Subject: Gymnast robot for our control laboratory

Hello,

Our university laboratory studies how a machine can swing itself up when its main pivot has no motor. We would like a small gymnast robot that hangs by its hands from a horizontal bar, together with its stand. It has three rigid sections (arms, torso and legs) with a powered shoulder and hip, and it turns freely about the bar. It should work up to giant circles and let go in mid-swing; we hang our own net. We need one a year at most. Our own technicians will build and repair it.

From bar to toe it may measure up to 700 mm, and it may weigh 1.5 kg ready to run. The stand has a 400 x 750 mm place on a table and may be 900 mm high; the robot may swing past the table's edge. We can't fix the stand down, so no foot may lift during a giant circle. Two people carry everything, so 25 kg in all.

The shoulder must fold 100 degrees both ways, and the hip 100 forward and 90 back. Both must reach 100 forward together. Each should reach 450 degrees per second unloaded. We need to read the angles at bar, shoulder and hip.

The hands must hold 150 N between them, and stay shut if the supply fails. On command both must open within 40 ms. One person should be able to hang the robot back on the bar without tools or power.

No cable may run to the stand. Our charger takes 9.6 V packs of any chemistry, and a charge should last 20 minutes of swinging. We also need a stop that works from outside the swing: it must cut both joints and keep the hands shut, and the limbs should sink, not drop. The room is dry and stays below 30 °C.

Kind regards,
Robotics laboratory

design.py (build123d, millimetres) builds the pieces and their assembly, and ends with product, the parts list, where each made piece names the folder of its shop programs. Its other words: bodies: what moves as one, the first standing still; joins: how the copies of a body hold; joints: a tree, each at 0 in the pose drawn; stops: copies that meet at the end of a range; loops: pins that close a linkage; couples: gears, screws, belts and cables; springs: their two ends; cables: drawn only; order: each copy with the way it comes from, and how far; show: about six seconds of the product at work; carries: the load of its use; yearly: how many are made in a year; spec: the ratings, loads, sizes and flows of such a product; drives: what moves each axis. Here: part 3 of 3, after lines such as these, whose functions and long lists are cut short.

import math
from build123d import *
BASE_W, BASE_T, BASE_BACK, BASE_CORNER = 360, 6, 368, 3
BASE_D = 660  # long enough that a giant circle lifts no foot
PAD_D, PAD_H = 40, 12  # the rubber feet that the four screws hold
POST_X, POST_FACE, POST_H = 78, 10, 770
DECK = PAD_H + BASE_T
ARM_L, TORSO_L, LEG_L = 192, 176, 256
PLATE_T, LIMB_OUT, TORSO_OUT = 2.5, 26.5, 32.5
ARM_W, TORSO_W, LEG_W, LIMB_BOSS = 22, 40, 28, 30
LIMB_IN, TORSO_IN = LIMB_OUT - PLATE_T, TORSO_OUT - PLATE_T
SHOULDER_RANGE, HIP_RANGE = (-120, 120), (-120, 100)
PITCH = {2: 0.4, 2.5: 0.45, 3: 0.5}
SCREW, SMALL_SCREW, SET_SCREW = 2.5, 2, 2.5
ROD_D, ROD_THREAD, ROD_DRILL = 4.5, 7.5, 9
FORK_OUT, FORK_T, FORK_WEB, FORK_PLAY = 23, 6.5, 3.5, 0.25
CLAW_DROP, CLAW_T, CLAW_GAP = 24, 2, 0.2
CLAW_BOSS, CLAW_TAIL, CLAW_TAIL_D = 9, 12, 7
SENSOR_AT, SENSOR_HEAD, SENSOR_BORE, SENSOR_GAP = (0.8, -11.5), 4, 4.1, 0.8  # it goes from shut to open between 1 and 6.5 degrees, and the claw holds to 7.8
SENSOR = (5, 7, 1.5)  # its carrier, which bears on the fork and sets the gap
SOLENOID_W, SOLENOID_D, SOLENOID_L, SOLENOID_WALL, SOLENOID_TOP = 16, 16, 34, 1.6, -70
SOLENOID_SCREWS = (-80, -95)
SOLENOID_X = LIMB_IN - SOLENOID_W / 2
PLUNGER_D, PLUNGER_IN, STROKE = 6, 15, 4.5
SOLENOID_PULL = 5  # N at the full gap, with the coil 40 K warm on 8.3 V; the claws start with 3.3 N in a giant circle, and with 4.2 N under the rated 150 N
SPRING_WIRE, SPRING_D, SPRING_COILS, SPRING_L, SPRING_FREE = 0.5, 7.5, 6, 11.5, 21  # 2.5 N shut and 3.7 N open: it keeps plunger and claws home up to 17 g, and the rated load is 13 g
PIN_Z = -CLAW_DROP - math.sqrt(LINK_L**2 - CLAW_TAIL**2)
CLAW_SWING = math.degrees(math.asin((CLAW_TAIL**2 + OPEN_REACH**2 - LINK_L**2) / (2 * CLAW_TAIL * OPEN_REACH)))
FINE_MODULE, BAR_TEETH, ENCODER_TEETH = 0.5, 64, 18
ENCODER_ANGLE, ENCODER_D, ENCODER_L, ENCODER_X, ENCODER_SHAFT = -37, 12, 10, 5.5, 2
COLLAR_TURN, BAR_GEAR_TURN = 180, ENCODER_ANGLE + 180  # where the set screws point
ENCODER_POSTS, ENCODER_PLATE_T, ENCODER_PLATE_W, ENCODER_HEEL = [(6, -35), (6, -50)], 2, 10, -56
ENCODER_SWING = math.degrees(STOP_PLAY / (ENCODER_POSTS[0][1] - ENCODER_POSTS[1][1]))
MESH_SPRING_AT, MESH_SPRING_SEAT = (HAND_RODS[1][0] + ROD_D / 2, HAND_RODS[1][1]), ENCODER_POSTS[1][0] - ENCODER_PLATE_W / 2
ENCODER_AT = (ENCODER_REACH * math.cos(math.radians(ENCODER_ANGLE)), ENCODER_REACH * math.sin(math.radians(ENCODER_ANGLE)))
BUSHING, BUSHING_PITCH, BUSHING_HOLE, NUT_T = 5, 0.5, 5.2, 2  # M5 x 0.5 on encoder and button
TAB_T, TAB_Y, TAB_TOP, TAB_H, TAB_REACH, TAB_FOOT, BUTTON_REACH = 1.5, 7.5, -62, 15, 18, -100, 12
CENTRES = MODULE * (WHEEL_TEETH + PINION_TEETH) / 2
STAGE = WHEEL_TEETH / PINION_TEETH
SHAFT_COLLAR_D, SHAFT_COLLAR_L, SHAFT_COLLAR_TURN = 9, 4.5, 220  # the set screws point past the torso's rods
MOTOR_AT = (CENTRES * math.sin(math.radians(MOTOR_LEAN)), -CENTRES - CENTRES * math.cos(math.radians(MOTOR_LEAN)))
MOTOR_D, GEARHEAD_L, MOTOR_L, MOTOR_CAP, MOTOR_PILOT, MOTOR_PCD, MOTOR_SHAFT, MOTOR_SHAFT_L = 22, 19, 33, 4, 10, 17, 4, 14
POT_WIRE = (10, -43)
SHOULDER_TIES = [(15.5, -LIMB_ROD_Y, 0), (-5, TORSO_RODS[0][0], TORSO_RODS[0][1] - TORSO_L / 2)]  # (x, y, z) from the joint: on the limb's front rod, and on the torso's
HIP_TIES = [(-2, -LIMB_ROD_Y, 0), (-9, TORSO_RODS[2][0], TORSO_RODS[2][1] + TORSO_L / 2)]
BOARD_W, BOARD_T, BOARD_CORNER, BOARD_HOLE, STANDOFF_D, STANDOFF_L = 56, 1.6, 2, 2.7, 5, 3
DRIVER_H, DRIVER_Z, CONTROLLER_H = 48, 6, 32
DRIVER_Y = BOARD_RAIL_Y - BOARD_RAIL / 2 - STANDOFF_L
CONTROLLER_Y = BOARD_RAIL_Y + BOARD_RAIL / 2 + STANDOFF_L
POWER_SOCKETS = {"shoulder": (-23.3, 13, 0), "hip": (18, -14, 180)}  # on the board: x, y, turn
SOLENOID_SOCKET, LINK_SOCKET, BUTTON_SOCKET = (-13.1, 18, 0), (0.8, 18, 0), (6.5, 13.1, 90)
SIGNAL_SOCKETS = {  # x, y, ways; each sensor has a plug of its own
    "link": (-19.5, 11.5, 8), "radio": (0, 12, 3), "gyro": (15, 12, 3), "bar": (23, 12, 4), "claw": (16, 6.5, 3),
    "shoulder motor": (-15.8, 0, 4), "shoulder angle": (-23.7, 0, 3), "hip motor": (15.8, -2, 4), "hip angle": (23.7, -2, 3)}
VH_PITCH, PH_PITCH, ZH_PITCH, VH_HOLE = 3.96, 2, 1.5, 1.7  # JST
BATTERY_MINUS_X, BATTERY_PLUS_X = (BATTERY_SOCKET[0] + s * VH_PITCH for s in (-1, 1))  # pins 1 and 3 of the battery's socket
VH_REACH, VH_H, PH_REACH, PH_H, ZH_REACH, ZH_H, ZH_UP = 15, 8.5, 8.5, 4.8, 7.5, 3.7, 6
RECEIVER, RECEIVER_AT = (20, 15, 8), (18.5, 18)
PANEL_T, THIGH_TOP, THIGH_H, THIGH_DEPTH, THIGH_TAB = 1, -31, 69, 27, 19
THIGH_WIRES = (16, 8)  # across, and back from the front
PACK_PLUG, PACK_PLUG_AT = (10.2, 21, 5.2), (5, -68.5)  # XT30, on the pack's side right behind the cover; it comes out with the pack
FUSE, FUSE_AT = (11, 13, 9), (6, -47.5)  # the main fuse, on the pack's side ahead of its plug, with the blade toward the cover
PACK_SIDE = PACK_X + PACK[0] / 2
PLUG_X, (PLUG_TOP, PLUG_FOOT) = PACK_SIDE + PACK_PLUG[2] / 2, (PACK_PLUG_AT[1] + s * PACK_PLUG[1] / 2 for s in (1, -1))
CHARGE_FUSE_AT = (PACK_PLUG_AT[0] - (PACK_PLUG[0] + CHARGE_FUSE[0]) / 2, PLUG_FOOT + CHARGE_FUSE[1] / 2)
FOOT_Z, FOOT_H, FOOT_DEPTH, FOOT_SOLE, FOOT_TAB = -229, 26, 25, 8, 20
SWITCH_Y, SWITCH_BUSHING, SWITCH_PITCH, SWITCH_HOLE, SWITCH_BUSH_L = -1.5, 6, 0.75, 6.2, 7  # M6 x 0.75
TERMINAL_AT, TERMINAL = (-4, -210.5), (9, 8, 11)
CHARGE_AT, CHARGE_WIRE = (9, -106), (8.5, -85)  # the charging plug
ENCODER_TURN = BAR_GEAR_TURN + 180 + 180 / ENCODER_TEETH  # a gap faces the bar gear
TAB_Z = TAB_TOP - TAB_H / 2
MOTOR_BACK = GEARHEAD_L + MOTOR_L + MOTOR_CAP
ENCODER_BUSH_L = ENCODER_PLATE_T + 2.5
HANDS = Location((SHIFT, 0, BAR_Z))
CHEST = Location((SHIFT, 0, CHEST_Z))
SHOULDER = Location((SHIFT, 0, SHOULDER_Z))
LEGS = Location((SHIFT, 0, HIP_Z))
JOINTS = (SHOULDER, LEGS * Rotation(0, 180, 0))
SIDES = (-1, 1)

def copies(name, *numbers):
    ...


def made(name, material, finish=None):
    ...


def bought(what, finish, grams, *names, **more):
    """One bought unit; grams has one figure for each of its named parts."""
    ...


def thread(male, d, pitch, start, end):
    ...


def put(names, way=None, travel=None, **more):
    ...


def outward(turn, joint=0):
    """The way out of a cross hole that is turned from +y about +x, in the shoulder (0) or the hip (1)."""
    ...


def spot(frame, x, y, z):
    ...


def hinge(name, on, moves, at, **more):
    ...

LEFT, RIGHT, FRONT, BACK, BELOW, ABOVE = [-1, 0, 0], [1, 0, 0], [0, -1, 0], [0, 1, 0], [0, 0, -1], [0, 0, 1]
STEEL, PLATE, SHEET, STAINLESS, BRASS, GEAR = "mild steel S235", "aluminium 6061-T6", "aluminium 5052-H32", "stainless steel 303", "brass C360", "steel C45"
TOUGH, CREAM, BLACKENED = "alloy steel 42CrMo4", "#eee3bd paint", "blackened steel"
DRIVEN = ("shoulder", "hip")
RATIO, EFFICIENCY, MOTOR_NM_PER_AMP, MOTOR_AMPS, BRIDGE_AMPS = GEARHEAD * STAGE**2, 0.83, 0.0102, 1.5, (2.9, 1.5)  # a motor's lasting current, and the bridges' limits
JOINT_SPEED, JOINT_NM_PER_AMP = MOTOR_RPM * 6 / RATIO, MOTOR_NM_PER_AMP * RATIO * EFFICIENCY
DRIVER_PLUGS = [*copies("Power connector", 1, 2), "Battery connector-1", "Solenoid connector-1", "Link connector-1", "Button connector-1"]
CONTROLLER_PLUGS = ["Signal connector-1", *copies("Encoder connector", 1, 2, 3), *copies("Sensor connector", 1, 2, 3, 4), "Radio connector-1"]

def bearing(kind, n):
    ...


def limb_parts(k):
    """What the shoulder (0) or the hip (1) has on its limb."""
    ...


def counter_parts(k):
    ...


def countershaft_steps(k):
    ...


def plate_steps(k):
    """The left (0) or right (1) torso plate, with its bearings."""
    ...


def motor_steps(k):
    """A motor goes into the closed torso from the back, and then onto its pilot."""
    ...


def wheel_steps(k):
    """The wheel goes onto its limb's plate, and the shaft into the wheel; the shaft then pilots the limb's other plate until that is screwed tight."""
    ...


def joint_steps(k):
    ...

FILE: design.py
def lead(d, colour, *stretches):
    """A cable through stretches of (body, frame, points); a point with six figures ends in the cable's heading."""
    through = [[body, spot(frame, *p[:3]), *([list(p[3:])] if p[3:] else [])] for body, frame, points in stretches for p in points]
    return {"d": d, "finish": f"{colour} plastic", "through": through}


def signal_plug(name):
    """A lead's end in its plug on the controller board, from the torso's middle."""
    x, y, _ = SIGNAL_SOCKETS[name]
    return -x, CONTROLLER_Y + BOARD_T + ZH_UP, y, *FRONT


def bundled(ties, loop, lane, way):
    """A lead's points from the limb's tie, through the loop that bends, to the torso's tie. Its lane is (along the rod, off the rod); the loop's points end in the bundle's turn about y."""
    along, off = lane
    first, last = [(x + along, y + ROD_D / 2 + off, z, *way) for x, y, z in ties]
    return [first], [*[(x + along * math.cos(math.radians(turn)), y + off, z + along * math.sin(math.radians(turn))) for x, y, z, turn in loop], last]


def over_shoulder(lane):
    on_arms, on_torso = bundled(SHOULDER_TIES, SHOULDER_LOOP, lane, BELOW)
    return [("arms", SHOULDER, on_arms), ("torso", SHOULDER, on_torso)]


def over_hip(lane, bow, pin):
    """A battery lead's way through the hip's ties, and by the bow to its pin."""
    on_legs, on_torso = bundled(HIP_TIES, HIP_LOOP, lane, ABOVE)
    return [("legs", LEGS, on_legs), ("torso", LEGS, [*on_torso, bow, (pin, POWER_Y, POWER_LOW + TORSO_L / 2, *ABOVE)])]


def to_controller(name, *way):
    """A sensor lead's way from the torso's tie, between countershaft and motor, and down the torso's back into its plug."""
    x, _, z = signal_plug(name)[:3]
    return [("torso", SHOULDER, way), ("torso", CHEST, [(x, 17, z + 3), signal_plug(name)])]


# Between its two ties a bundle has just the length that the joint's range takes, 50 mm, with bends of three diameters; the way through the nearest mesh would take 56 or more
SHOULDER_LOOP = [(12, -9.5, -6, -45), (5, -13, -6, -65), (-6, -12.5, -6.5, -50), (-10, -12, -14, 5)]
HIP_LOOP = [(-5.5, -6.5, 6.5, 75), (-13, -4.5, 8, 75), (-20, -10.5, 12, 20), (-15, -15.5, 20.5, -30)]
POWER_Y = DRIVER_Y - BOARD_T - VH_H / 2
POWER_HIGH, POWER_LOW = DRIVER_Z + POWER_SOCKETS["shoulder"][1] + VH_REACH, DRIVER_Z + POWER_SOCKETS["hip"][1] - VH_REACH
CAP_X = MOTOR_BACK - MOTOR_CAP / 2 - TORSO_IN
THIGH_BOTTOM, GROMMET_X, GROMMET_Y = THIGH_TOP - THIGH_H, THIGH_WIRES[0], THIGH_WIRES[1] - LEG_W / 2
PLUG_MINUS_Y, PLUG_PLUS_Y = (PACK_PLUG_AT[0] + s * 2.5 for s in SIDES)
ORANGE, RED, YELLOW = "#e8801c", "#c8301c", "#e0d060"

# 9.6 V rail: LiFePO4 pack with its protection board -> 7.5 A fuse on the pack -> XT30 plug -> orange lead -> terminal block and main switch on the foot -> pin 3 of the driver board's keyed battery socket; back from pin 1 by the red-orange lead (0.75 mm2).
#   Diode D3 shorts a reversed supply. A swing draws about 1.5 A, the drives' peak is 4.4 A, and the solenoid's pulse adds 4 A, which the fuse rides out; through 0.16 ohm of pack and leads the rail then keeps 8.3 V.
#   Solenoid: transistor Q1, 4 A, red twin lead, straight from this rail; one-shot U4 ends each pulse after 0.2 s, even if the processor hangs, and the coil has its own cut-out.
# Charging branch, 0.7 A: from the XT30 plug, behind the main fuse, through a PTC fuse that trips at 2.2 A -> black twin lead (0.25 mm2) -> grommet in the leg plate -> 3 A charging plug.
# Drive rail: from the 9.6 V rail through transistor Q2, which conducts only while relays K1 and K2 are pulled in; the processor has no say in it.
#   The stop button is on the hand transmitter. A press on it, a lost signal or a dead receiver opens the receiver's stop contact. The relays drop out and stay out, until its start contact pulls them in again.
#   Dropped out, as also with the main switch off, each relay lays 1 ohm across its motor, which brakes a fall with 3.3 A at most. There are no other brakes, and no fans.
#   Shoulder motor: bridge U1, 2.9 A, relay K1, yellow and red leads. Hip motor: bridge U2, 1.5 A, relay K2, yellow and orange leads (0.5 mm2).
#   K2 also gives the one-shot to the processor while the drives are live, and to the release button (black lead, to the driver board) only while they are cut.
# 5 V rail: regulator U3 on the driver board, 0.1 A -> yellow link cable, pin 1 to pin 1, with the bridges' and the solenoid's signals -> controller board.
#   There each of these has its own plug: bar encoder (orange), gyro (white), claw sensor (dark red), two motor encoders (grey), two potentiometers (orange), receiver (white).
CABLES = [
    lead(2, RED, ("arms", HANDS, [(19, -SOLENOID_D / 2, -75, *FRONT), (20, -16.5, -80.5), (21, -13, -100), (20.5, -8.5, -135), (17.5, -7, -172)]), *over_shoulder((1.4, 1)),
         ("torso", SHOULDER, [(-3.5, -12.5, -34), (-7, -16, -41), (-12, -15, -48)]), ("torso", CHEST, [(SOLENOID_SOCKET[0], -13, DRIVER_Z + SOLENOID_SOCKET[1] + PH_REACH, *BELOW)])),
    lead(1.4, "white", ("arms", HANDS, [(3, -10, -37.5, *BACK), (5, -4.5, -40.5), (9, -6.5, -47.5), (12, -12, -51), (14.5, -13.5, -58), (16.5, -12, -72), (17.5, -10.5, -100), (16.5, -8, -135), (15, -7.5, -172)]),
         *over_shoulder((-0.3, 0.7)), *to_controller("gyro", (-5.5, -8.5, -35), (-5, -1, -42), (-7, 10.5, -45.5), (-11, 17.5, -54), (-14, 19, -66))),
    lead(1.2, "#701c18", ("arms", HANDS, [(FORK_OUT + SENSOR[2], *SENSOR_AT, *RIGHT), (30, 0, -13.5), (32.5, -1, -23), (30, -2, -38), (28.5, -4, -62), (27.5, -11, -72.5), (24.5, -13, -84), (23, -10, -104), (22.5, -5, -135), (18, -3, -160), (14.5, -4.5, -178)]),
         *over_shoulder((-1.3, 1.8)), *to_controller("claw", (-6, -7.5, -34), (-7.5, 0, -40), (-11, 10.5, -47), (-14, 18, -56), (-17.5, 19, -72))),
    lead(1.2, "black", ("arms", HANDS, [(BUTTON_REACH - LIMB_IN, 15, TAB_Z, *BACK), (-14, 20, -72.5), (-19, 15.5, -79), (-15.5, 8, -81), (-5, 3, -84), (4, -7, -90), (12, -10.5, -98), (15, -8.5, -112), (14, -7, -140), (12.5, -7, -172)]), *over_shoulder((-1.6, 0.6)),
         ("torso", SHOULDER, [(-6, -15.5, -34), (-3, -18.5, -40), (3, -19, -50), (6, -21.5, -62), (6.5, -20.5, -67)]), ("torso", CHEST, [(BUTTON_SOCKET[0], DRIVER_Y - BOARD_T - ZH_UP, DRIVER_Z + BUTTON_SOCKET[1], *BACK)])),
    lead(1.4, ORANGE, ("arms", HANDS, [(ENCODER_X - ENCODER_L, *ENCODER_AT, *LEFT), (-13, 18.5, -15), (-23, 17.5, -22), (-29, 8, -31), (-28, 2, -46), (-32, 3, -62), (-31, 9.5, -74), (-24.5, 13, -81), (-16, 9, -83), (-5, 3, -86), (3.5, -7, -92),
                                       (10.5, -10, -100), (15.5, -6, -114), (16, -5.5, -140), (16, -5.5, -172)]),
         *over_shoulder((0, 2.15)), *to_controller("bar", (-4.5, -7, -34.5), (-6, 1, -40.5), (-10, 10.5, -44.5), (-15, 17.5, -53), (-21, 19, -66))),
    *[lead(1.5, colour, ("torso", CHEST, [(CAP_X, 3 - k, 38.1 - 0.4 * k, *ABOVE), (18, -2 - k, 46 - k), (5, -8 - k, 49 - k), (-10, -12 - k, 46.5 - k), (-20 + 2 * k, -14.5, 42 - k), (POWER_SOCKETS["shoulder"][0] + (k - 0.5) * VH_PITCH, POWER_Y, POWER_HIGH, *BELOW)])) for k, colour in enumerate((YELLOW, RED))],
    *[lead(1.5, colour, ("torso", CHEST, [(-CAP_X, 3 - k, -38.1 + 0.4 * k, *BELOW), (-18, -3 - k, -44 - k), (-5, -8, -42 - k), (7, -14, -39 - k), (15 + 2 * k, -15, -33), (POWER_SOCKETS["hip"][0] + (k - 0.5) * VH_PITCH, POWER_Y, POWER_LOW, *ABOVE)])) for k, colour in enumerate((YELLOW, ORANGE))],
    lead(2, YELLOW, ("torso", CHEST, [(LINK_SOCKET[0], -12.5, DRIVER_Z + LINK_SOCKET[1] + ZH_REACH, *ABOVE), (2, -9, 40), (5, -1, 44), (10, 10, 42), (15, 18, 34), (18, 18.8, 20), signal_plug("link")])),
    lead(1.4, "white", ("torso", CHEST, [(14, -14, DRIVER_Z + RECEIVER_AT[1] + RECEIVER[1] / 2, *ABOVE), (13, -9, 40), (11, 2, 43), (6, 14, 39), (2, 18.7, 29), (0, 18, 18), signal_plug("radio")])),
    *[lead(1.2, "grey", ("torso", CHEST, [(s * CAP_X, 13.3, s * 21.6, 0, 0.7, -0.7 * s), (s * 25, 16.5, s * 13), (s * 19, 16, s * 4 - 1), signal_plug(f"{name} motor")])) for s, name in zip((1, -1), DRIVEN)],
    *[lead(1.2, ORANGE, ("torso", j, [(TORSO_OUT + 1.5, 3.9, -3.9, 0, 0.7, -0.7 * s), (34, 7, -14), (34.5, 8, -28), (37, 9.5, -38.5), (TORSO_OUT - 0.5, *POT_WIRE, -s, 0, 0), (TORSO_IN + 0.5, *POT_WIRE, -s, 0, 0), (25.5, 13.5, -47), (26, 18.3, -58), (26, 17.8, -78)]),
           ("torso", CHEST, [signal_plug(f"{name} angle")])) for s, name, j in zip((1, -1), DRIVEN, JOINTS)],
    lead(1.8, RED, ("legs", LEGS, [(PACK_SIDE, -7, -44, 1, 1, 0), (PLUG_X + 1, FUSE_AT[0] - FUSE[0] / 2, -44, *BACK)])),
    lead(1.8, RED, ("legs", LEGS, [(PLUG_X, PLUG_PLUS_Y, FUSE_AT[1] - FUSE[1] / 2, *BELOW), (PLUG_X, PLUG_PLUS_Y, PLUG_TOP, *BELOW)])),
    lead(1.8, "black", ("legs", LEGS, [(PACK_SIDE, -6, -46, 0.5, 0.3, -0.8), (15, -1.5, -53), (PLUG_X, PLUG_MINUS_Y, PLUG_TOP, 0, 1, -1)])),

    # The three leads from the battery's plug lie in loops beside the pack, so that it comes out of its bay before it is unplugged
    lead(1.8, ORANGE, ("legs", LEGS, [(PLUG_X, PLUG_PLUS_Y, PLUG_FOOT, *BELOW), (15, 2.5, -87.5), (19, -3.5, -87), (21.5, -4, -74), (18.5, 3.5, -64.5), (18, -0.5, -55.5), (20, -10.5, -57.5), (21.5, -8.5, -75), (17.5, -7.5, -87.5),
                                      (GROMMET_X, GROMMET_Y, THIGH_BOTTOM + 2, *BELOW), (GROMMET_X, GROMMET_Y, THIGH_BOTTOM - 1, *BELOW), (21, 0, -118), (22.5, 4, -150), (22, 4, -195), (15, 0, -211), (2, -3, -213), (TERMINAL[2] - LIMB_IN, *TERMINAL_AT, *LEFT)])),
    lead(1.8, ORANGE, ("legs", LEGS, [(-19, TERMINAL_AT[0], TERMINAL_AT[1] + TERMINAL[1] / 2, *ABOVE), (-13, 0, -198), (-6, 9, -201), (-3, 14, -214), (-4, 8, -224), (PANEL_T + 10 - LIMB_IN, 0, FOOT_Z + 3, *LEFT)])),
    lead(1.8, ORANGE, ("legs", LEGS, [(PANEL_T + 10 - LIMB_IN, 0, FOOT_Z - 3, *RIGHT), (-4.5, 7, -231), (-9, 16, -221), (-15, 12, -200), (-17, -5, -182), (-20, -15, -170), (-27, -16, -160), (-28, -12, -146), (-27.7, -12, -100), (-27.7, -11, -70), (-27.7, -8.5, -52),
                                      (-27.8, -5, -37), (-27.8, -4.7, -27.2), (-25.3, -7.3, -23.5), (-19, -8.5, -21), (-5, -9, -11)]), *over_hip((-0.9, 0.9), (-13.5, -12, 48), BATTERY_PLUS_X)),
    lead(1.8, "#d8481c", ("legs", LEGS, [(PLUG_X, PLUG_MINUS_Y, PLUG_FOOT, *BELOW), (13.5, -2.5, -86), (12.5, -9.5, -84.5), (13, -11, -68.5), (14.5, -11, -52.5), (GROMMET_X, GROMMET_Y, THIGH_TOP - 2, *ABOVE), (GROMMET_X, GROMMET_Y, THIGH_TOP + 1, *ABOVE),
                                         (11, -6, -21), (2, -6.5, -12)]), *over_hip((0.9, 0.9), (-16.5, -16, 47), BATTERY_MINUS_X)),
    lead(1.2, "black", ("legs", LEGS, [(PLUG_X + 1.5, PLUG_PLUS_Y, PLUG_FOOT, *BELOW), (15.5, 5, -83), (15.5, 1, -83), (PLUG_X + 1, CHARGE_FUSE_AT[0] + 2.5, PLUG_FOOT, *ABOVE)])),
    lead(1.2, "black", ("legs", LEGS, [(PLUG_X + 1, CHARGE_FUSE_AT[0] - 2.5, PLUG_FOOT, *BELOW), (15.5, -8, -87), (11, -11.5, -93), (2, -6.5, -95.5), (-7.5, -9.5, -94), (-17.5, -7, -92.5), (-21, -3.5, -86.5), (-21, -3.5, -75.5), (-20, 2.5, -73), (-19.5, 8, -77),
                                       (-20, 8.5, -82.5), (-LIMB_IN - 0.5, *CHARGE_WIRE, *LEFT), (-LIMB_OUT - 1, *CHARGE_WIRE, *LEFT), (-33, 9, -89), (-31, 9, -95.5), (-LIMB_OUT - 1.5, CHARGE_AT[0], CHARGE_AT[1] + 5, *BELOW)])),
    lead(2, "white", ("arms", HANDS, [(5.5, -22, -38.5), (12, -21, -29.5), (11, -18, -24.5), (10, -13, -24), (8, -19, -22.5), (13, -21.5, -28), (23, -22, -37)])),
    lead(0.8, "white", ("arms", HANDS, [(-38, 3, -36), (-31, 3, -38), (-28.5, -3, -39), (-27.5, -11, -40), (-25.5, -13, -40), (-23.5, -11, -40, *BACK), (-23.5, 11, -40, *BACK), (-25.5, 13, -40), (-28, 11, -39.5), (-31.5, 5, -38), (-36, 1, -39)])),
    lead(1.2, "white", ("legs", LEGS, [(-37, -5, -142), (-31, -7, -144), (-30, -13, -144), (-25, -16, -144), (-22.5, -11, -144), (-22.5, 12, -144), (-25, 16, -144), (-28, 12, -144), (-29, -3, -144), (-34, -9, -146)])),
]

product = {
    "name": "Three-link horizontal-bar gymnast robot",
    "yearly": 1,
    "pieces": {
        **made("Base", STEEL, CREAM), **made("Post", STEEL, CREAM), **made("Post cap", STEEL, CREAM), **made("Brace", STEEL, CREAM),
        **made("Stub", STEEL, CREAM), **made("Rear leg", STEEL, CREAM), **made("Bottom rail", STEEL, CREAM),
        "Left bracket": {"folder": "bar_bracket", "material": PLATE, "finish": "black anodised"},
        "Right bracket": {"folder": "bar_bracket", "material": PLATE, "finish": "aluminium"},
        **made("Bar", "hardened shaft steel", "steel"), **made("Bar collar", BRASS), **made("Bar gear", BRASS),
        **made("Left fork", PLATE), **made("Right fork", PLATE), **made("Claw", TOUGH, "nickel"), **made("Claw shaft", STAINLESS),
        **made("Link", "stainless spring steel 301"), **made("Link pin", BRASS), **made("Claw spring", "stainless steel 304"),
        **made("Hand box", SHEET, "dark grey anodised"), **made("Hand rod", STAINLESS), **made("Hand spacer", PLATE), **made("Encoder post", STAINLESS),
        **made("Encoder bracket", SHEET), **made("Encoder spring", "stainless steel 304"), **made("Encoder pinion", BRASS), **made("Button bracket", SHEET), **made("Arm plate", PLATE),
        **made("Joint wheel", GEAR, BLACKENED), **made("Joint hub", PLATE), **made("Joint rod", STAINLESS), **made("Joint shaft", GEAR, BLACKENED),
        **made("Countershaft", TOUGH, "steel"), **made("Counter pinion", GEAR, BLACKENED), **made("Counter wheel", GEAR, BLACKENED),
        **made("Motor pinion", GEAR, BLACKENED), **made("Shaft collar", BRASS),
        **made("Gear cover", "PA6", "black plastic"), **made("Shoulder guard", PLATE), **made("Hip guard", PLATE),
        **made("Left torso plate", PLATE), **made("Right torso plate", PLATE), **made("Torso rod", STAINLESS), **made("Bumper", "TPU", "clear"), **made("Board rail", PLATE),
        **made("Driver board", "FR4", "black plastic"), **made("Controller board", "FR4", "green plastic"),
        **made("Leg plate", PLATE), **made("Leg rod", PLATE), **made("Thigh bar", PLATE), **made("Thigh panel", SHEET), **made("Foot plate", SHEET),
        **made("Battery cover", SHEET), **made("Battery pad", "foam", "black foam"),
        "Base screw": {"bought": "ISO10642 M8x16", "finish": CREAM},
        **bought("machine foot 40 x 12 with M8 steel insert", "black rubber", [28], "Rubber foot", threads=[thread(False, 8, 1.25, (0, 0, PAD_H), (0, 0, 0))]),
        "Bracket screw": {"bought": "ISO4762 M3x16", "finish": "zinc steel"}, "Bar set screw": {"bought": "ISO4026 M3x4", "finish": "zinc steel"},
        "Encoder screw": {"bought": "ISO4026 M2x2.5"}, "Hub screw": {"bought": "ISO4026 M3x3"},
        **{name: {"bought": f"ISO4026 M2.5x{length}"} for name, length in {"Collar screw": 2.5, "Counter screw": 2.5, "Shaft screw": 3, "Pinion screw": 3}.items()},
        **{name: {"bought": f"ISO7045 M2.5x{length}"} for name, length in {"Solenoid screw": 4, "Thigh screw": 5, "Gear cover screw": 5, "Arm screw": 6, "Cover screw": 6, "Terminal screw": 6, "Joint screw": 8, "Torso screw": 8, "Leg screw": 8, "Board screw": 10, "Wheel screw": 12, "Hand screw": 16}.items()},
        "Motor screw": {"bought": "ISO7045 M2x6"}, "Potentiometer screw": {"bought": "ISO7045 M2x3"}, "Rail screw": {"bought": "ISO10642 M2.5x6"},
        "Arm nut": {"bought": "ISO4032 M2.5"}, "Thigh nut": {"bought": "CLINCH M2.5"}, "Spring clip": {"bought": "DIN6799 4"}, "Link clip": {"bought": "DIN6799 2.3"}, "Post clip": {"bought": "DIN6799 2.3"},
        **bought("panel nut M5 x 0.5, 7 across flats", "steel", [0.3], "Panel nut", material="brass", threads=[thread(False, BUSHING, BUSHING_PITCH, (0, 0, 0), (0, 0, NUT_T))]),
        **bought("panel nut M6 x 0.75, 8 across flats", "steel", [0.4], "Switch nut", material="brass", threads=[thread(False, SWITCH_BUSHING, SWITCH_PITCH, (0, 0, 0), (0, 0, NUT_T))]),
        **bought("spring pin ISO 8752 2 x 6", BLACKENED, [0.1, 0.1], "Plunger pin", "Wheel pin", material="spring steel"),
        **bought("spring pin ISO 8752 2 x 12", BLACKENED, [0.2], "Key pin", material="spring steel"),
        **bought("spring pin ISO 8752 1.5 x 8", BLACKENED, [0.1], "Spring pin", material="spring steel"),
        **bought("slit rubber grommet 2.2 x 4, groove 2.5", "black rubber", [0.1], "Plate grommet", material="rubber"),
        **bought("slit rubber grommet 2.2 x 4, groove 1", "black rubber", [0.1], "Panel grommet", material="rubber"),
        **bought("nylon cable tie 71 x 1.8", "white plastic", [0.1, 0.1], "Shoulder tie", "Hip tie", material="PA6"),
        **bought("nylon spacer 2.7 x 5 x 3", "white plastic", [0.05], "Board spacer", material="PA6"),
        **bought("flanged ball bearing MF115ZZ, 5 x 11 x 4", "steel", [0.6, 1], "Hand bearing inner ring", "Hand bearing outer ring"),
        **bought("open ball bearing 618/5, 5 x 11 x 3", "steel", [0.5, 0.7], "Claw bearing inner ring", "Claw bearing outer ring"),
        **bought("bearing shim 5 x 6.5 x 0.5", "steel", [0.05], "Bearing shim", material="stainless steel 304"),
        **bought("flanged ball bearing MF83ZZ, 3 x 8 x 3", "steel", [0.2, 0.5], "Pivot bearing inner ring", "Pivot bearing outer ring"),
        **bought("bearing shim 3 x 4.2 x 0.3", "steel", [0.02], "Pivot shim", material="stainless steel 304"),
        **bought("flanged ball bearing MF106ZZ, 6 x 10 x 3", "steel", [0.3, 0.5], "Joint bearing inner ring", "Joint bearing outer ring"),
        **bought("flanged ball bearing MF104ZZ, 4 x 10 x 4", "steel", [0.5, 1], "Counter bearing inner ring", "Counter bearing outer ring"),
        **bought(GEARMOTOR := "DC gear motor 22 mm, 9.6 V 12 W 9000 rpm, 6.6:1 planetary head, with encoder", "black paint", [100], "Gearmotor",
                 threads=[thread(False, SMALL_SCREW, PITCH[SMALL_SCREW], (s * MOTOR_PCD / 2, 0, 0), (s * MOTOR_PCD / 2, 0, -5)) for s in SIDES]),
        **bought(GEARMOTOR, "steel", [3], "Gearmotor shaft"),
        **bought("hollow-shaft potentiometer 10k, 4 mm D bore", "#c0281e plastic", [0.6, 0.2], "Potentiometer", "Potentiometer rotor"),
        **bought(ENCODER := "miniature rotary encoder 12 mm, 5 V, 100 pulses", "#3a3632 plastic", [5], "Encoder", threads=[thread(True, BUSHING, BUSHING_PITCH, (0, 0, 0), (0, 0, ENCODER_BUSH_L))]),
        **bought(ENCODER, "steel", [0.3], "Encoder shaft"),
        **bought(SOLENOID := f"open-frame pull solenoid 9.6 V 4 A at 5% duty, cone pole, {SOLENOID_PULL} N at {STROKE} mm when warm, with thermal cut-out", "zinc steel", [19], "Solenoid",
                 threads=[thread(False, SCREW, PITCH[SCREW], (SOLENOID_W / 2, 0, z - SOLENOID_TOP), (SOLENOID_W / 2 - SOLENOID_WALL, 0, z - SOLENOID_TOP)) for z in SOLENOID_SCREWS]),
        **bought(SOLENOID, "black plastic", [17], "Solenoid coil"), **bought(SOLENOID, "steel", [7], "Plunger"),
        **bought("rate gyro module 5 V, 1500 deg/s", "grey plastic", [6], "Gyro"),
        **bought("reflex photo sensor 5 V, 4 mm round head on a carrier", "black plastic", [0.2], "Claw sensor"),
        **bought("miniature push button 24 V 0.1 A", "black plastic", [1.5], "Release button", threads=[thread(True, BUSHING, BUSHING_PITCH, (0, 0, 0), (0, 0, -6))]),
        **bought("radio receiver module 5 V, with a fail-safe relay contact for the stop and a momentary one for the start", "#d0241c plastic", [6], "Receiver"),
        **bought("JST VH 2-way header with plug, 10 A", "white plastic", [1.5], "Power connector"),
        **bought("JST VH 3-way header without its middle pin, with plug and a blanking peg in its middle way, 10 A", "white plastic", [1.8], "Battery connector"),
        **bought("JST PH 4-way header with plug, two contacts a pole, 4 A", "white plastic", [0.5], "Solenoid connector"),
        **bought("JST ZH 8-way side header with plug, 1 A", "white plastic", [0.4], "Link connector"),
        **bought("JST ZH 8-way header with plug, 1 A", "white plastic", [0.4], "Signal connector"),
        **bought("JST ZH 4-way header with plug, 1 A", "white plastic", [0.25], "Encoder connector"),
        **bought("JST ZH 3-way header with plug, 1 A", "white plastic", [0.2, 0.2], "Sensor connector", "Radio connector"),
        **bought("JST ZH 2-way header with plug, 1 A", "white plastic", [0.15], "Button connector"),
        **bought("hook-and-loop strap 26 x 260", "white fabric", [3], "Strap", material="fabric"),
        **bought("LiFePO4 battery pack 9.6 V 700 mAh, 14 A, 3 cells, with protection and balancing board and thermistor", "#2c6a3c plastic", [70], "Battery pack"),
        **bought("XT30 battery plug and socket, keyed, 2-way, 15 A", "#e0c020 plastic", [2], "Battery plug"),
        **bought("JST RCY charging plug 2-way with shrouded contacts, 3 A", "#c0281e plastic", [0.4], "Charging plug"),
        **bought("miniature toggle switch 12 V 10 A, main switch", "steel", [5], "Main switch", threads=[thread(True, SWITCH_BUSHING, SWITCH_PITCH, (0, 0, 0), (0, 0, SWITCH_BUSH_L))]),
        **bought("in-line fuse holder with low-profile blade fuse 32 V 7.5 A", "black plastic", [3], "Fuse holder"),
        **bought("resettable PTC fuse 30 V, holds 1.1 A and trips at 2.2 A, in shrink sleeve", "#d8b040 plastic", [0.4], "Charge fuse"),
        **bought("insulated one-way terminal block 10 A with M2.5 brass insert", "#b01818 plastic", [2], "Terminal block", threads=[thread(False, SCREW, PITCH[SCREW], (0, 0, 0), (0, 0, 5))]),
    },
    "bodies": {
        "stand": [],
        "arms": ["Left fork-1", "Right fork-1", "Solenoid-1", "Solenoid coil-1", "Claw spring-1", "Claw sensor-1", "Hand box-1", "Gyro-1", "Key pin-1", "Encoder spring-1", "Button bracket-1", "Release button-1", "Panel nut-2", "Shoulder tie-1",
                 *[c for name in ("Hand bearing outer ring", "Claw bearing outer ring", "Pivot bearing outer ring", "Hand rod", "Encoder post", "Post clip", "Arm plate", "Arm screw", "Arm nut", "Solenoid screw") for c in copies(name, 1, 2)],
                 *[c for name in ("Hand spacer", "Hand screw") for c in copies(name, 1, 2, 3, 4)], *limb_parts(0)],
        "claws": ["Claw shaft-1", "Claw-1", "Claw-2", "Link pin-1", "Link clip-1", *copies("Pivot bearing inner ring", 1, 2), *copies("Pivot shim", 1, 2)],
        "link": ["Link-1"],
        "plunger": ["Plunger-1", "Plunger pin-1", "Spring clip-1"],
        "encoder bracket": ["Encoder bracket-1", "Encoder-1", "Panel nut-1"],
        "encoder rotor": ["Encoder shaft-1", "Encoder pinion-1", "Encoder screw-1"],
        "torso": ["Left torso plate-1", "Right torso plate-1", "Shoulder guard-1", "Hip guard-1", *copies("Gear cover", 1, 2), *copies("Gear cover screw", 1, 2, 3, 4), "Driver board-1", "Controller board-1", "Receiver-1", "Strap-1", "Shoulder tie-2", "Hip tie-2", *DRIVER_PLUGS, *CONTROLLER_PLUGS,
                  *[c for name in ("Gearmotor", "Potentiometer", "Plate grommet", "Board rail") for c in copies(name, 1, 2)],
                  *[c for name in ("Joint bearing outer ring", "Counter bearing outer ring", "Potentiometer screw", "Motor screw", "Torso rod", "Rail screw") for c in copies(name, 1, 2, 3, 4)],
                  *[c for name in ("Torso screw", "Bumper", "Board spacer", "Board screw") for c in copies(name, *range(1, 9))]],
        "legs": ["Thigh panel-1", "Foot plate-1", "Battery pad-1", "Battery pack-1", "Battery plug-1", "Battery cover-1", "Charging plug-1", "Main switch-1", "Switch nut-1", "Fuse holder-1", "Charge fuse-1",
                 "Terminal block-1", "Terminal screw-1", "Plate grommet-3", "Hip tie-1", *copies("Thigh nut", 1, 2, 3, 4), *copies("Thigh screw", 1, 2, 3, 4),
                 *[c for name in ("Leg plate", "Cover screw", "Thigh bar", "Panel grommet", "Leg rod") for c in copies(name, 1, 2)], *copies("Leg screw", *range(1, 9)), *limb_parts(1)],
        **{f"{name} countershaft": counter_parts(k) for k, name in enumerate(DRIVEN)},
        **{f"{name} motor shaft": [f"{part}-{k + 1}" for part in ("Gearmotor shaft", "Motor pinion", "Pinion screw")] for k, name in enumerate(DRIVEN)},
    },
    "joins": [
        *[[f"{a}-{n}", b if b[-1] == "1" else f"{b}-{n}", "weld"] for n in (1, 2) for a, b in (
            ("Post", "Base-1"), ("Brace", "Base-1"), ("Rear leg", "Base-1"), ("Post", "Bottom rail-1"), ("Brace", "Post"), ("Stub", "Post"), ("Rear leg", "Stub"), ("Post cap", "Post"))],
        ["Link pin-1", "Claw-2", "press"], *[[f"Bumper-{n + m}", f"Torso rod-{n}", "press"] for n in (1, 2, 3, 4) for m in (0, 4)],
        *[[post, "Left fork-1", "press"] for post in copies("Encoder post", 1, 2)], *[[nut, "Thigh panel-1", "press"] for nut in copies("Thigh nut", 1, 2, 3, 4)],
        ["Plunger pin-1", "Plunger-1", "press"], ["Key pin-1", "Left fork-1", "press"], *[[f"Wheel pin-{n}", part, "press"] for n, plate in ((1, "Arm plate-1"), (2, "Leg plate-2")) for part in (plate, f"Joint wheel-{n}")],
        *[[f"Spring pin-{n}", f"{part}-{n}", "press"] for n in (1, 2) for part in ("Counter pinion", "Countershaft")],
        # retaining compound; a press fit would pinch the thin rings and close the hub's bore
        ["Joint hub-1", "Arm plate-2", "glue"], ["Joint hub-2", "Leg plate-1", "glue"],
        *[[guard, f"Torso rod-{n}", "glue"] for guard, pair in (("Shoulder guard-1", (1, 2)), ("Hip guard-1", (3, 4))) for n in pair],
        ["Pivot bearing outer ring-1", "Left fork-1", "glue"], ["Pivot bearing outer ring-2", "Right fork-1", "glue"],
        *[[f"{kind} bearing outer ring-{n}", f"{side} torso plate-1", "glue"] for kind in ("Joint", "Counter") for side, numbers in (("Left", (1, 4)), ("Right", (2, 3))) for n in numbers],
        # retaining compound, cured with both claws' backs on a flat plate; the squares carry load and torque, and it only takes up their play
        *[[claw, "Claw shaft-1", "glue"] for claw in copies("Claw", 1, 2)],
        ["Gyro-1", "Hand box-1", "glue"], ["Claw sensor-1", "Right fork-1", "glue"], ["Battery pad-1", "Thigh panel-1", "glue"],
        ["Battery plug-1", "Battery pack-1", "glue"], ["Fuse holder-1", "Battery pack-1", "glue"], ["Charging plug-1", "Leg plate-1", "glue"],
        ["Charge fuse-1", "Battery plug-1", "solder"],
        *[[c, "Driver board-1", "solder"] for c in (*DRIVER_PLUGS, "Receiver-1")], *[[c, "Controller board-1", "solder"] for c in CONTROLLER_PLUGS],
        ["Strap-1", "Left torso plate-1", "tie"], ["Strap-1", "Right torso plate-1", "tie"],
        ["Shoulder tie-1", "Joint rod-1", "tie"], ["Shoulder tie-2", "Torso rod-1", "tie"], ["Hip tie-1", "Joint rod-3", "tie"], ["Hip tie-2", "Torso rod-3", "tie"],
    ],
    "joints": [
        hinge("bar", "stand", "arms", spot(HANDS, 0, 0, 0), holds_by="load"),
        hinge("shoulder", "arms", "torso", spot(SHOULDER, 0, 0, 0), range=list(SHOULDER_RANGE)),
        hinge("hip", "torso", "legs", spot(LEGS, 0, 0, 0), range=list(HIP_RANGE)),
        {"name": "release", "type": "slide", "on": "arms", "moves": "plunger", "at": spot(HANDS, SOLENOID_X, 0, SOLENOID_TOP), "axis": BELOW, "range": [0, STROKE]},
        hinge("link", "plunger", "link", spot(HANDS, SOLENOID_X, 0, PIN_Z)),
        hinge("claws", "arms", "claws", spot(HANDS, 0, 0, -CLAW_DROP), range=[-CLAW_SWING, 0]),
        hinge("encoder bracket", "arms", "encoder bracket", spot(HANDS, ENCODER_X, *ENCODER_POSTS[0]), range=[-ENCODER_SWING, 0]),
        hinge("encoder", "encoder bracket", "encoder rotor", spot(HANDS, ENCODER_X, *ENCODER_AT)),
        *[hinge(f"{name} countershaft", "torso", f"{name} countershaft", spot(j, 0, 0, -CENTRES)) for name, j in zip(DRIVEN, JOINTS)],
        *[hinge(f"{name} motor", "torso", f"{name} motor shaft", spot(j, -TORSO_IN, *MOTOR_AT)) for name, j in zip(DRIVEN, JOINTS)],
    ],
    "loops": [{"between": ["link", "claws"], "at": spot(HANDS, SOLENOID_X, CLAW_TAIL, -CLAW_DROP), "axis": [1, 0, 0]}],
    "stops": [{"joint": "release", "at": 0, "between": ["Claw-2", "Right fork-1"]}, {"joint": "release", "at": STROKE, "between": ["Plunger-1", "Solenoid-1"]},
              *[{"joint": "encoder bracket", "at": at, "between": ["Encoder bracket-1", "Encoder post-2"]} for at in (-ENCODER_SWING, 0)]],
    "springs": [{"copy": "Claw spring-1", "from": ["arms", spot(HANDS, SOLENOID_X, 0, SOLENOID_TOP)], "to": ["plunger", spot(HANDS, SOLENOID_X, 0, SOLENOID_TOP + SPRING_L)]},
                {"copy": "Encoder spring-1", "from": ["arms", spot(HANDS, ENCODER_X + ENCODER_PLATE_T / 2, *MESH_SPRING_AT)], "to": ["encoder bracket", spot(HANDS, ENCODER_X + ENCODER_PLATE_T / 2, MESH_SPRING_SEAT, MESH_SPRING_AT[1])]}],
    # The drives' gears run greased behind covers and guard plates, the encoder's in the open; hands still stay out of the swept circle until the stop has cut the drives, and only then does the release button work
    "couples": [
        {"follows": "encoder", "drive": "bar", "ratio": BAR_TEETH / ENCODER_TEETH, "between": ["Encoder pinion-1", "Bar gear-1"]},
        *[{"follows": f"{name} countershaft", "drive": name, "ratio": (STAGE, -STAGE)[k], "between": [f"Counter pinion-{k + 1}", f"Joint wheel-{k + 1}"]} for k, name in enumerate(DRIVEN)],
        *[{"follows": f"{name} motor", "drive": f"{name} countershaft", "ratio": -STAGE, "between": [f"Motor pinion-{k + 1}", f"Counter wheel-{k + 1}"]} for k, name in enumerate(DRIVEN)],
    ],
    "drives": [
        *[{"joint": name, "by": [f"Gearmotor-{k + 1}", f"Gearmotor shaft-{k + 1}"], "rated": round(JOINT_NM_PER_AMP * MOTOR_AMPS, 2), "peak": round(JOINT_NM_PER_AMP * BRIDGE_AMPS[k], 2), "speed": round(JOINT_SPEED)}
          for k, name in enumerate(DRIVEN)],
        {"joint": "release", "by": ["Solenoid-1", "Plunger-1"], "rated": SOLENOID_PULL, "peak": SOLENOID_PULL, "speed": 200},
    ],
    "cables": CABLES,
    # Every screw and nut goes in with thread locker, which is not listed among the joins
    "order": [
        put("Base-1"), put(copies("Post", 1, 2), ABOVE, 20), put("Bottom rail-1", FRONT, 30), put("Brace-1", LEFT, 30), put("Brace-2", RIGHT, 30),
        put(copies("Stub", 1, 2), BACK, 20), put(copies("Rear leg", 1, 2), BACK, 40), put(copies("Post cap", 1, 2), ABOVE, 10),
        put(copies("Rubber foot", 1, 2, 3, 4), BELOW, 5), put(copies("Base screw", 1, 2, 3, 4), ABOVE, 15),
        {"group": "claws", "steps": [put("Claw-2"), put("Link pin-1", LEFT, 6), put("Claw shaft-1", LEFT, 8), put("Claw-1", LEFT, 8), put("Pivot shim-1", LEFT, 5), put("Pivot shim-2", RIGHT, 5)]},
        {"group": "encoder", "steps": [
            put("Encoder bracket-1"), put(["Encoder-1", "Encoder shaft-1"], LEFT, 12), put("Panel nut-1", RIGHT, 10), put("Encoder pinion-1", RIGHT, 8), put("Encoder screw-1", outward(ENCODER_TURN), 5)]},
        {"group": "hand box", "steps": [put("Hand box-1"), put("Gyro-1", BACK, 20), put(copies("Hand rod", 1, 2), BACK, 12)]},
        {"group": "right fork", "steps": [put("Right fork-1"), put(bearing("Pivot", 2), LEFT, 7), put("Claw sensor-1", RIGHT, 4)]},
        {"group": "left arm", "steps": [
            put("Button bracket-1"), put("Release button-1", FRONT, 12), put("Panel nut-2", BACK, 10), put("Arm plate-1", LEFT, 5), put(copies("Arm screw", 1, 2), LEFT, 8), put(copies("Arm nut", 1, 2), RIGHT, 4),
            *wheel_steps(0)]},
        {"group": "right arm", "steps": [put("Arm plate-2"), put("Joint hub-1", LEFT, 8)]},
        {"group": "solenoid", "steps": [
            put(["Solenoid-1", "Solenoid coil-1", "Plunger-1"]), put("Claw spring-1", ABOVE, 22), put("Spring clip-1", BACK, 10), put("Link-1", ABOVE, 8), put("Plunger pin-1", LEFT, 8)]},
        {"group": "arms", "steps": [
            put("Left fork-1"), put("Key pin-1", LEFT, 13), put(bearing("Pivot", 1), RIGHT, 7), put(copies("Encoder post", 1, 2), RIGHT, 5), put("@claws", RIGHT, 8),
            put("@encoder", path=[[4, 0, 0], [0, 20, 0]]), put(copies("Post clip", 1, 2), BACK, 8), put("Encoder spring-1", FRONT, 8),
            put("@hand box", FRONT, 20), put("@right fork", RIGHT, 8), put(copies("Hand spacer", 1, 2), LEFT, 5), put("@left arm", LEFT, 25), put(copies("Hand screw", 1, 2), LEFT, 18),
            put(copies("Hand spacer", 3, 4), RIGHT, 5), put("@right arm", RIGHT, 20), put(copies("Hand screw", 3, 4), RIGHT, 18), put(copies("Joint screw", 1, 2), RIGHT, 10),
            put("@solenoid", path=[[-3.6, 0, 0], [0, 30, 0]]), put(copies("Solenoid screw", 1, 2), RIGHT, 6), put("Link clip-1", BACK, 8)]},
        {"group": "thigh", "steps": [
            put("Thigh panel-1"), put(copies("Thigh nut", 1, 2), RIGHT, 4), put(copies("Thigh nut", 3, 4), LEFT, 4), put("Panel grommet-1", ABOVE, 4), put("Panel grommet-2", BELOW, 4),
            put("Battery pad-1", BACK, 30), put(copies("Thigh bar", 1, 2), BACK, 20)]},
        {"group": "foot", "steps": [put("Foot plate-1"), put(copies("Leg rod", 1, 2), BACK, 25), put("Main switch-1", RIGHT, 14)]},
        {"group": "left leg", "steps": [put("Leg plate-1"), put("Joint hub-2", RIGHT, 8), put("Terminal block-1", RIGHT, 5), put("Terminal screw-1", LEFT, 8), put(["Plate grommet-3", "Charging plug-1"], LEFT, 6)]},
        {"group": "pack", "steps": [put("Battery pack-1"), put(["Battery plug-1", "Fuse holder-1"], RIGHT, 5), put("Charge fuse-1", FRONT, 5)]},
        {"group": "legs", "steps": [
            put("Leg plate-2"), *wheel_steps(1), put("@thigh", LEFT, 5), put("@foot", LEFT, 5), put([*copies("Leg screw", 5, 6, 7, 8), *copies("Thigh screw", 3, 4)], RIGHT, 10), put("@left leg", LEFT, 20),
            put([*copies("Leg screw", 1, 2, 3, 4), *copies("Thigh screw", 1, 2), *copies("Joint screw", 3, 4), "Switch nut-1"], LEFT, 12),
            put("@pack", BACK, 30), put("Battery cover-1", BACK, 5), put(copies("Cover screw", 1, 2), BACK, 8)]},
        countershaft_steps(0), countershaft_steps(1),
        {"group": "right side", "steps": plate_steps(1)},
        {"group": "driver", "steps": [put("Driver board-1"), put(DRIVER_PLUGS, FRONT, 5), put("Receiver-1", FRONT, 5)]},
        {"group": "controller", "steps": [put("Controller board-1"), put(CONTROLLER_PLUGS, BACK, 5)]},
        # All four shafts stand in the left plate's bearings, and the right plate closes over them
        {"group": "robot", "steps": [
            *plate_steps(0), put(copies("Torso rod", 1, 2, 3, 4) + copies("Board rail", 1, 2), RIGHT, 5), put(copies("Torso screw", 1, 2, 3, 4) + copies("Rail screw", 1, 2), LEFT, 10),
            put(copies("Bumper", 1, 2, 3, 4), RIGHT, 62), put("Shoulder guard-1", RIGHT, 55), put("Hip guard-1", RIGHT, 12), put(copies("Bumper", 5, 6, 7, 8), RIGHT, 10),
            put("@shoulder countershaft", RIGHT, 20), put("@hip countershaft", RIGHT, 8), put("@arms", RIGHT, 68), put("@legs", RIGHT, 68),
            put("@right side", RIGHT, 20), put(copies("Torso screw", 5, 6, 7, 8) + copies("Rail screw", 3, 4), RIGHT, 10),
            *[put(copies("Counter screw", 2 * k + 1, 2 * k + 2), outward(SHAFT_COLLAR_TURN, k), 28) for k in (0, 1)], *motor_steps(0), *motor_steps(1),
            put(copies("Board spacer", 1, 2, 3, 4), FRONT, 20), put("@driver", FRONT, 20), put(copies("Board screw", 1, 2, 3, 4), FRONT, 14),
            put(copies("Board spacer", 5, 6, 7, 8), BACK, 22), put("@controller", BACK, 22), put(copies("Board screw", 5, 6, 7, 8), BACK, 18),
            *joint_steps(0), *joint_steps(1), put(copies("Shoulder tie", 1, 2) + copies("Hip tie", 1, 2), in_place="tied"), put("Strap-1", in_place="wound"),
            # The bar is threaded once through the shut hands, and its collars are set to them; from then on it stays on the stand, and the hands snap onto it
            *[put(names, way, 8) for n, way in ((1, LEFT), (2, RIGHT)) for names in (bearing("Claw", n), f"Bearing shim-{n}", bearing("Hand", n))],
            put("Bar gear-1", path=[[-0.4, 0, 0], [0, -1.6, 1.2], [0, 0, 30]]), put("Bar collar-1", LEFT, 5), put("Bar collar-2", RIGHT, 5), put("Bar collar-3", RIGHT, 5), put("Bar-1", RIGHT, 130),
            put(copies("Collar screw", 1, 2, 3), outward(COLLAR_TURN), 6), put("Collar screw-4", outward(BAR_GEAR_TURN), 6),
            put("Left bracket-1", LEFT, 20), put("Right bracket-1", RIGHT, 25)]},
        put("@robot", FRONT, 60), put(copies("Bracket screw", 1, 2, 3, 4), FRONT, 20), put(copies("Bar set screw", 1, 2), FRONT, 6),
    ],
    "show": [
        {"move": {"bar": 20, "shoulder": -45, "hip": -70}, "seconds": 0.6},
        {"move": {"bar": -55, "shoulder": 20, "hip": 30}, "seconds": 0.7},
        {"move": {"bar": 90, "shoulder": 25, "hip": 35}, "seconds": 0.8},
        {"move": {"bar": -20, "shoulder": 10, "hip": 15}, "seconds": 0.5},
        {"move": {"bar": -125, "shoulder": -100, "hip": -100}, "seconds": 0.7},
        {"move": {"bar": -180, "shoulder": 0, "hip": 0}, "seconds": 0.9},
        {"move": {"release": STROKE}, "seconds": 0.2},
        {"move": {"release": 0}, "seconds": 0.2},
        {"move": {"bar": -300, "shoulder": 25, "hip": 30}, "seconds": 0.8},
        {"move": {"bar": -400, "shoulder": -40, "hip": -60}, "seconds": 0.6},
        {"move": {"bar": -360, "shoulder": 0, "hip": 0}, "seconds": 0.7},
    ],
    "carries": [{"on": ["Arm plate-1", "Arm plate-2"], "newtons": 150}],
    # mass: an estimate, 1.2 kg for the robot and 20 kg for its stand
    "spec": {"grams": 21200, "volts": 9.6, "size": [BASE_W, BASE_D, DECK + POST_H]},
}
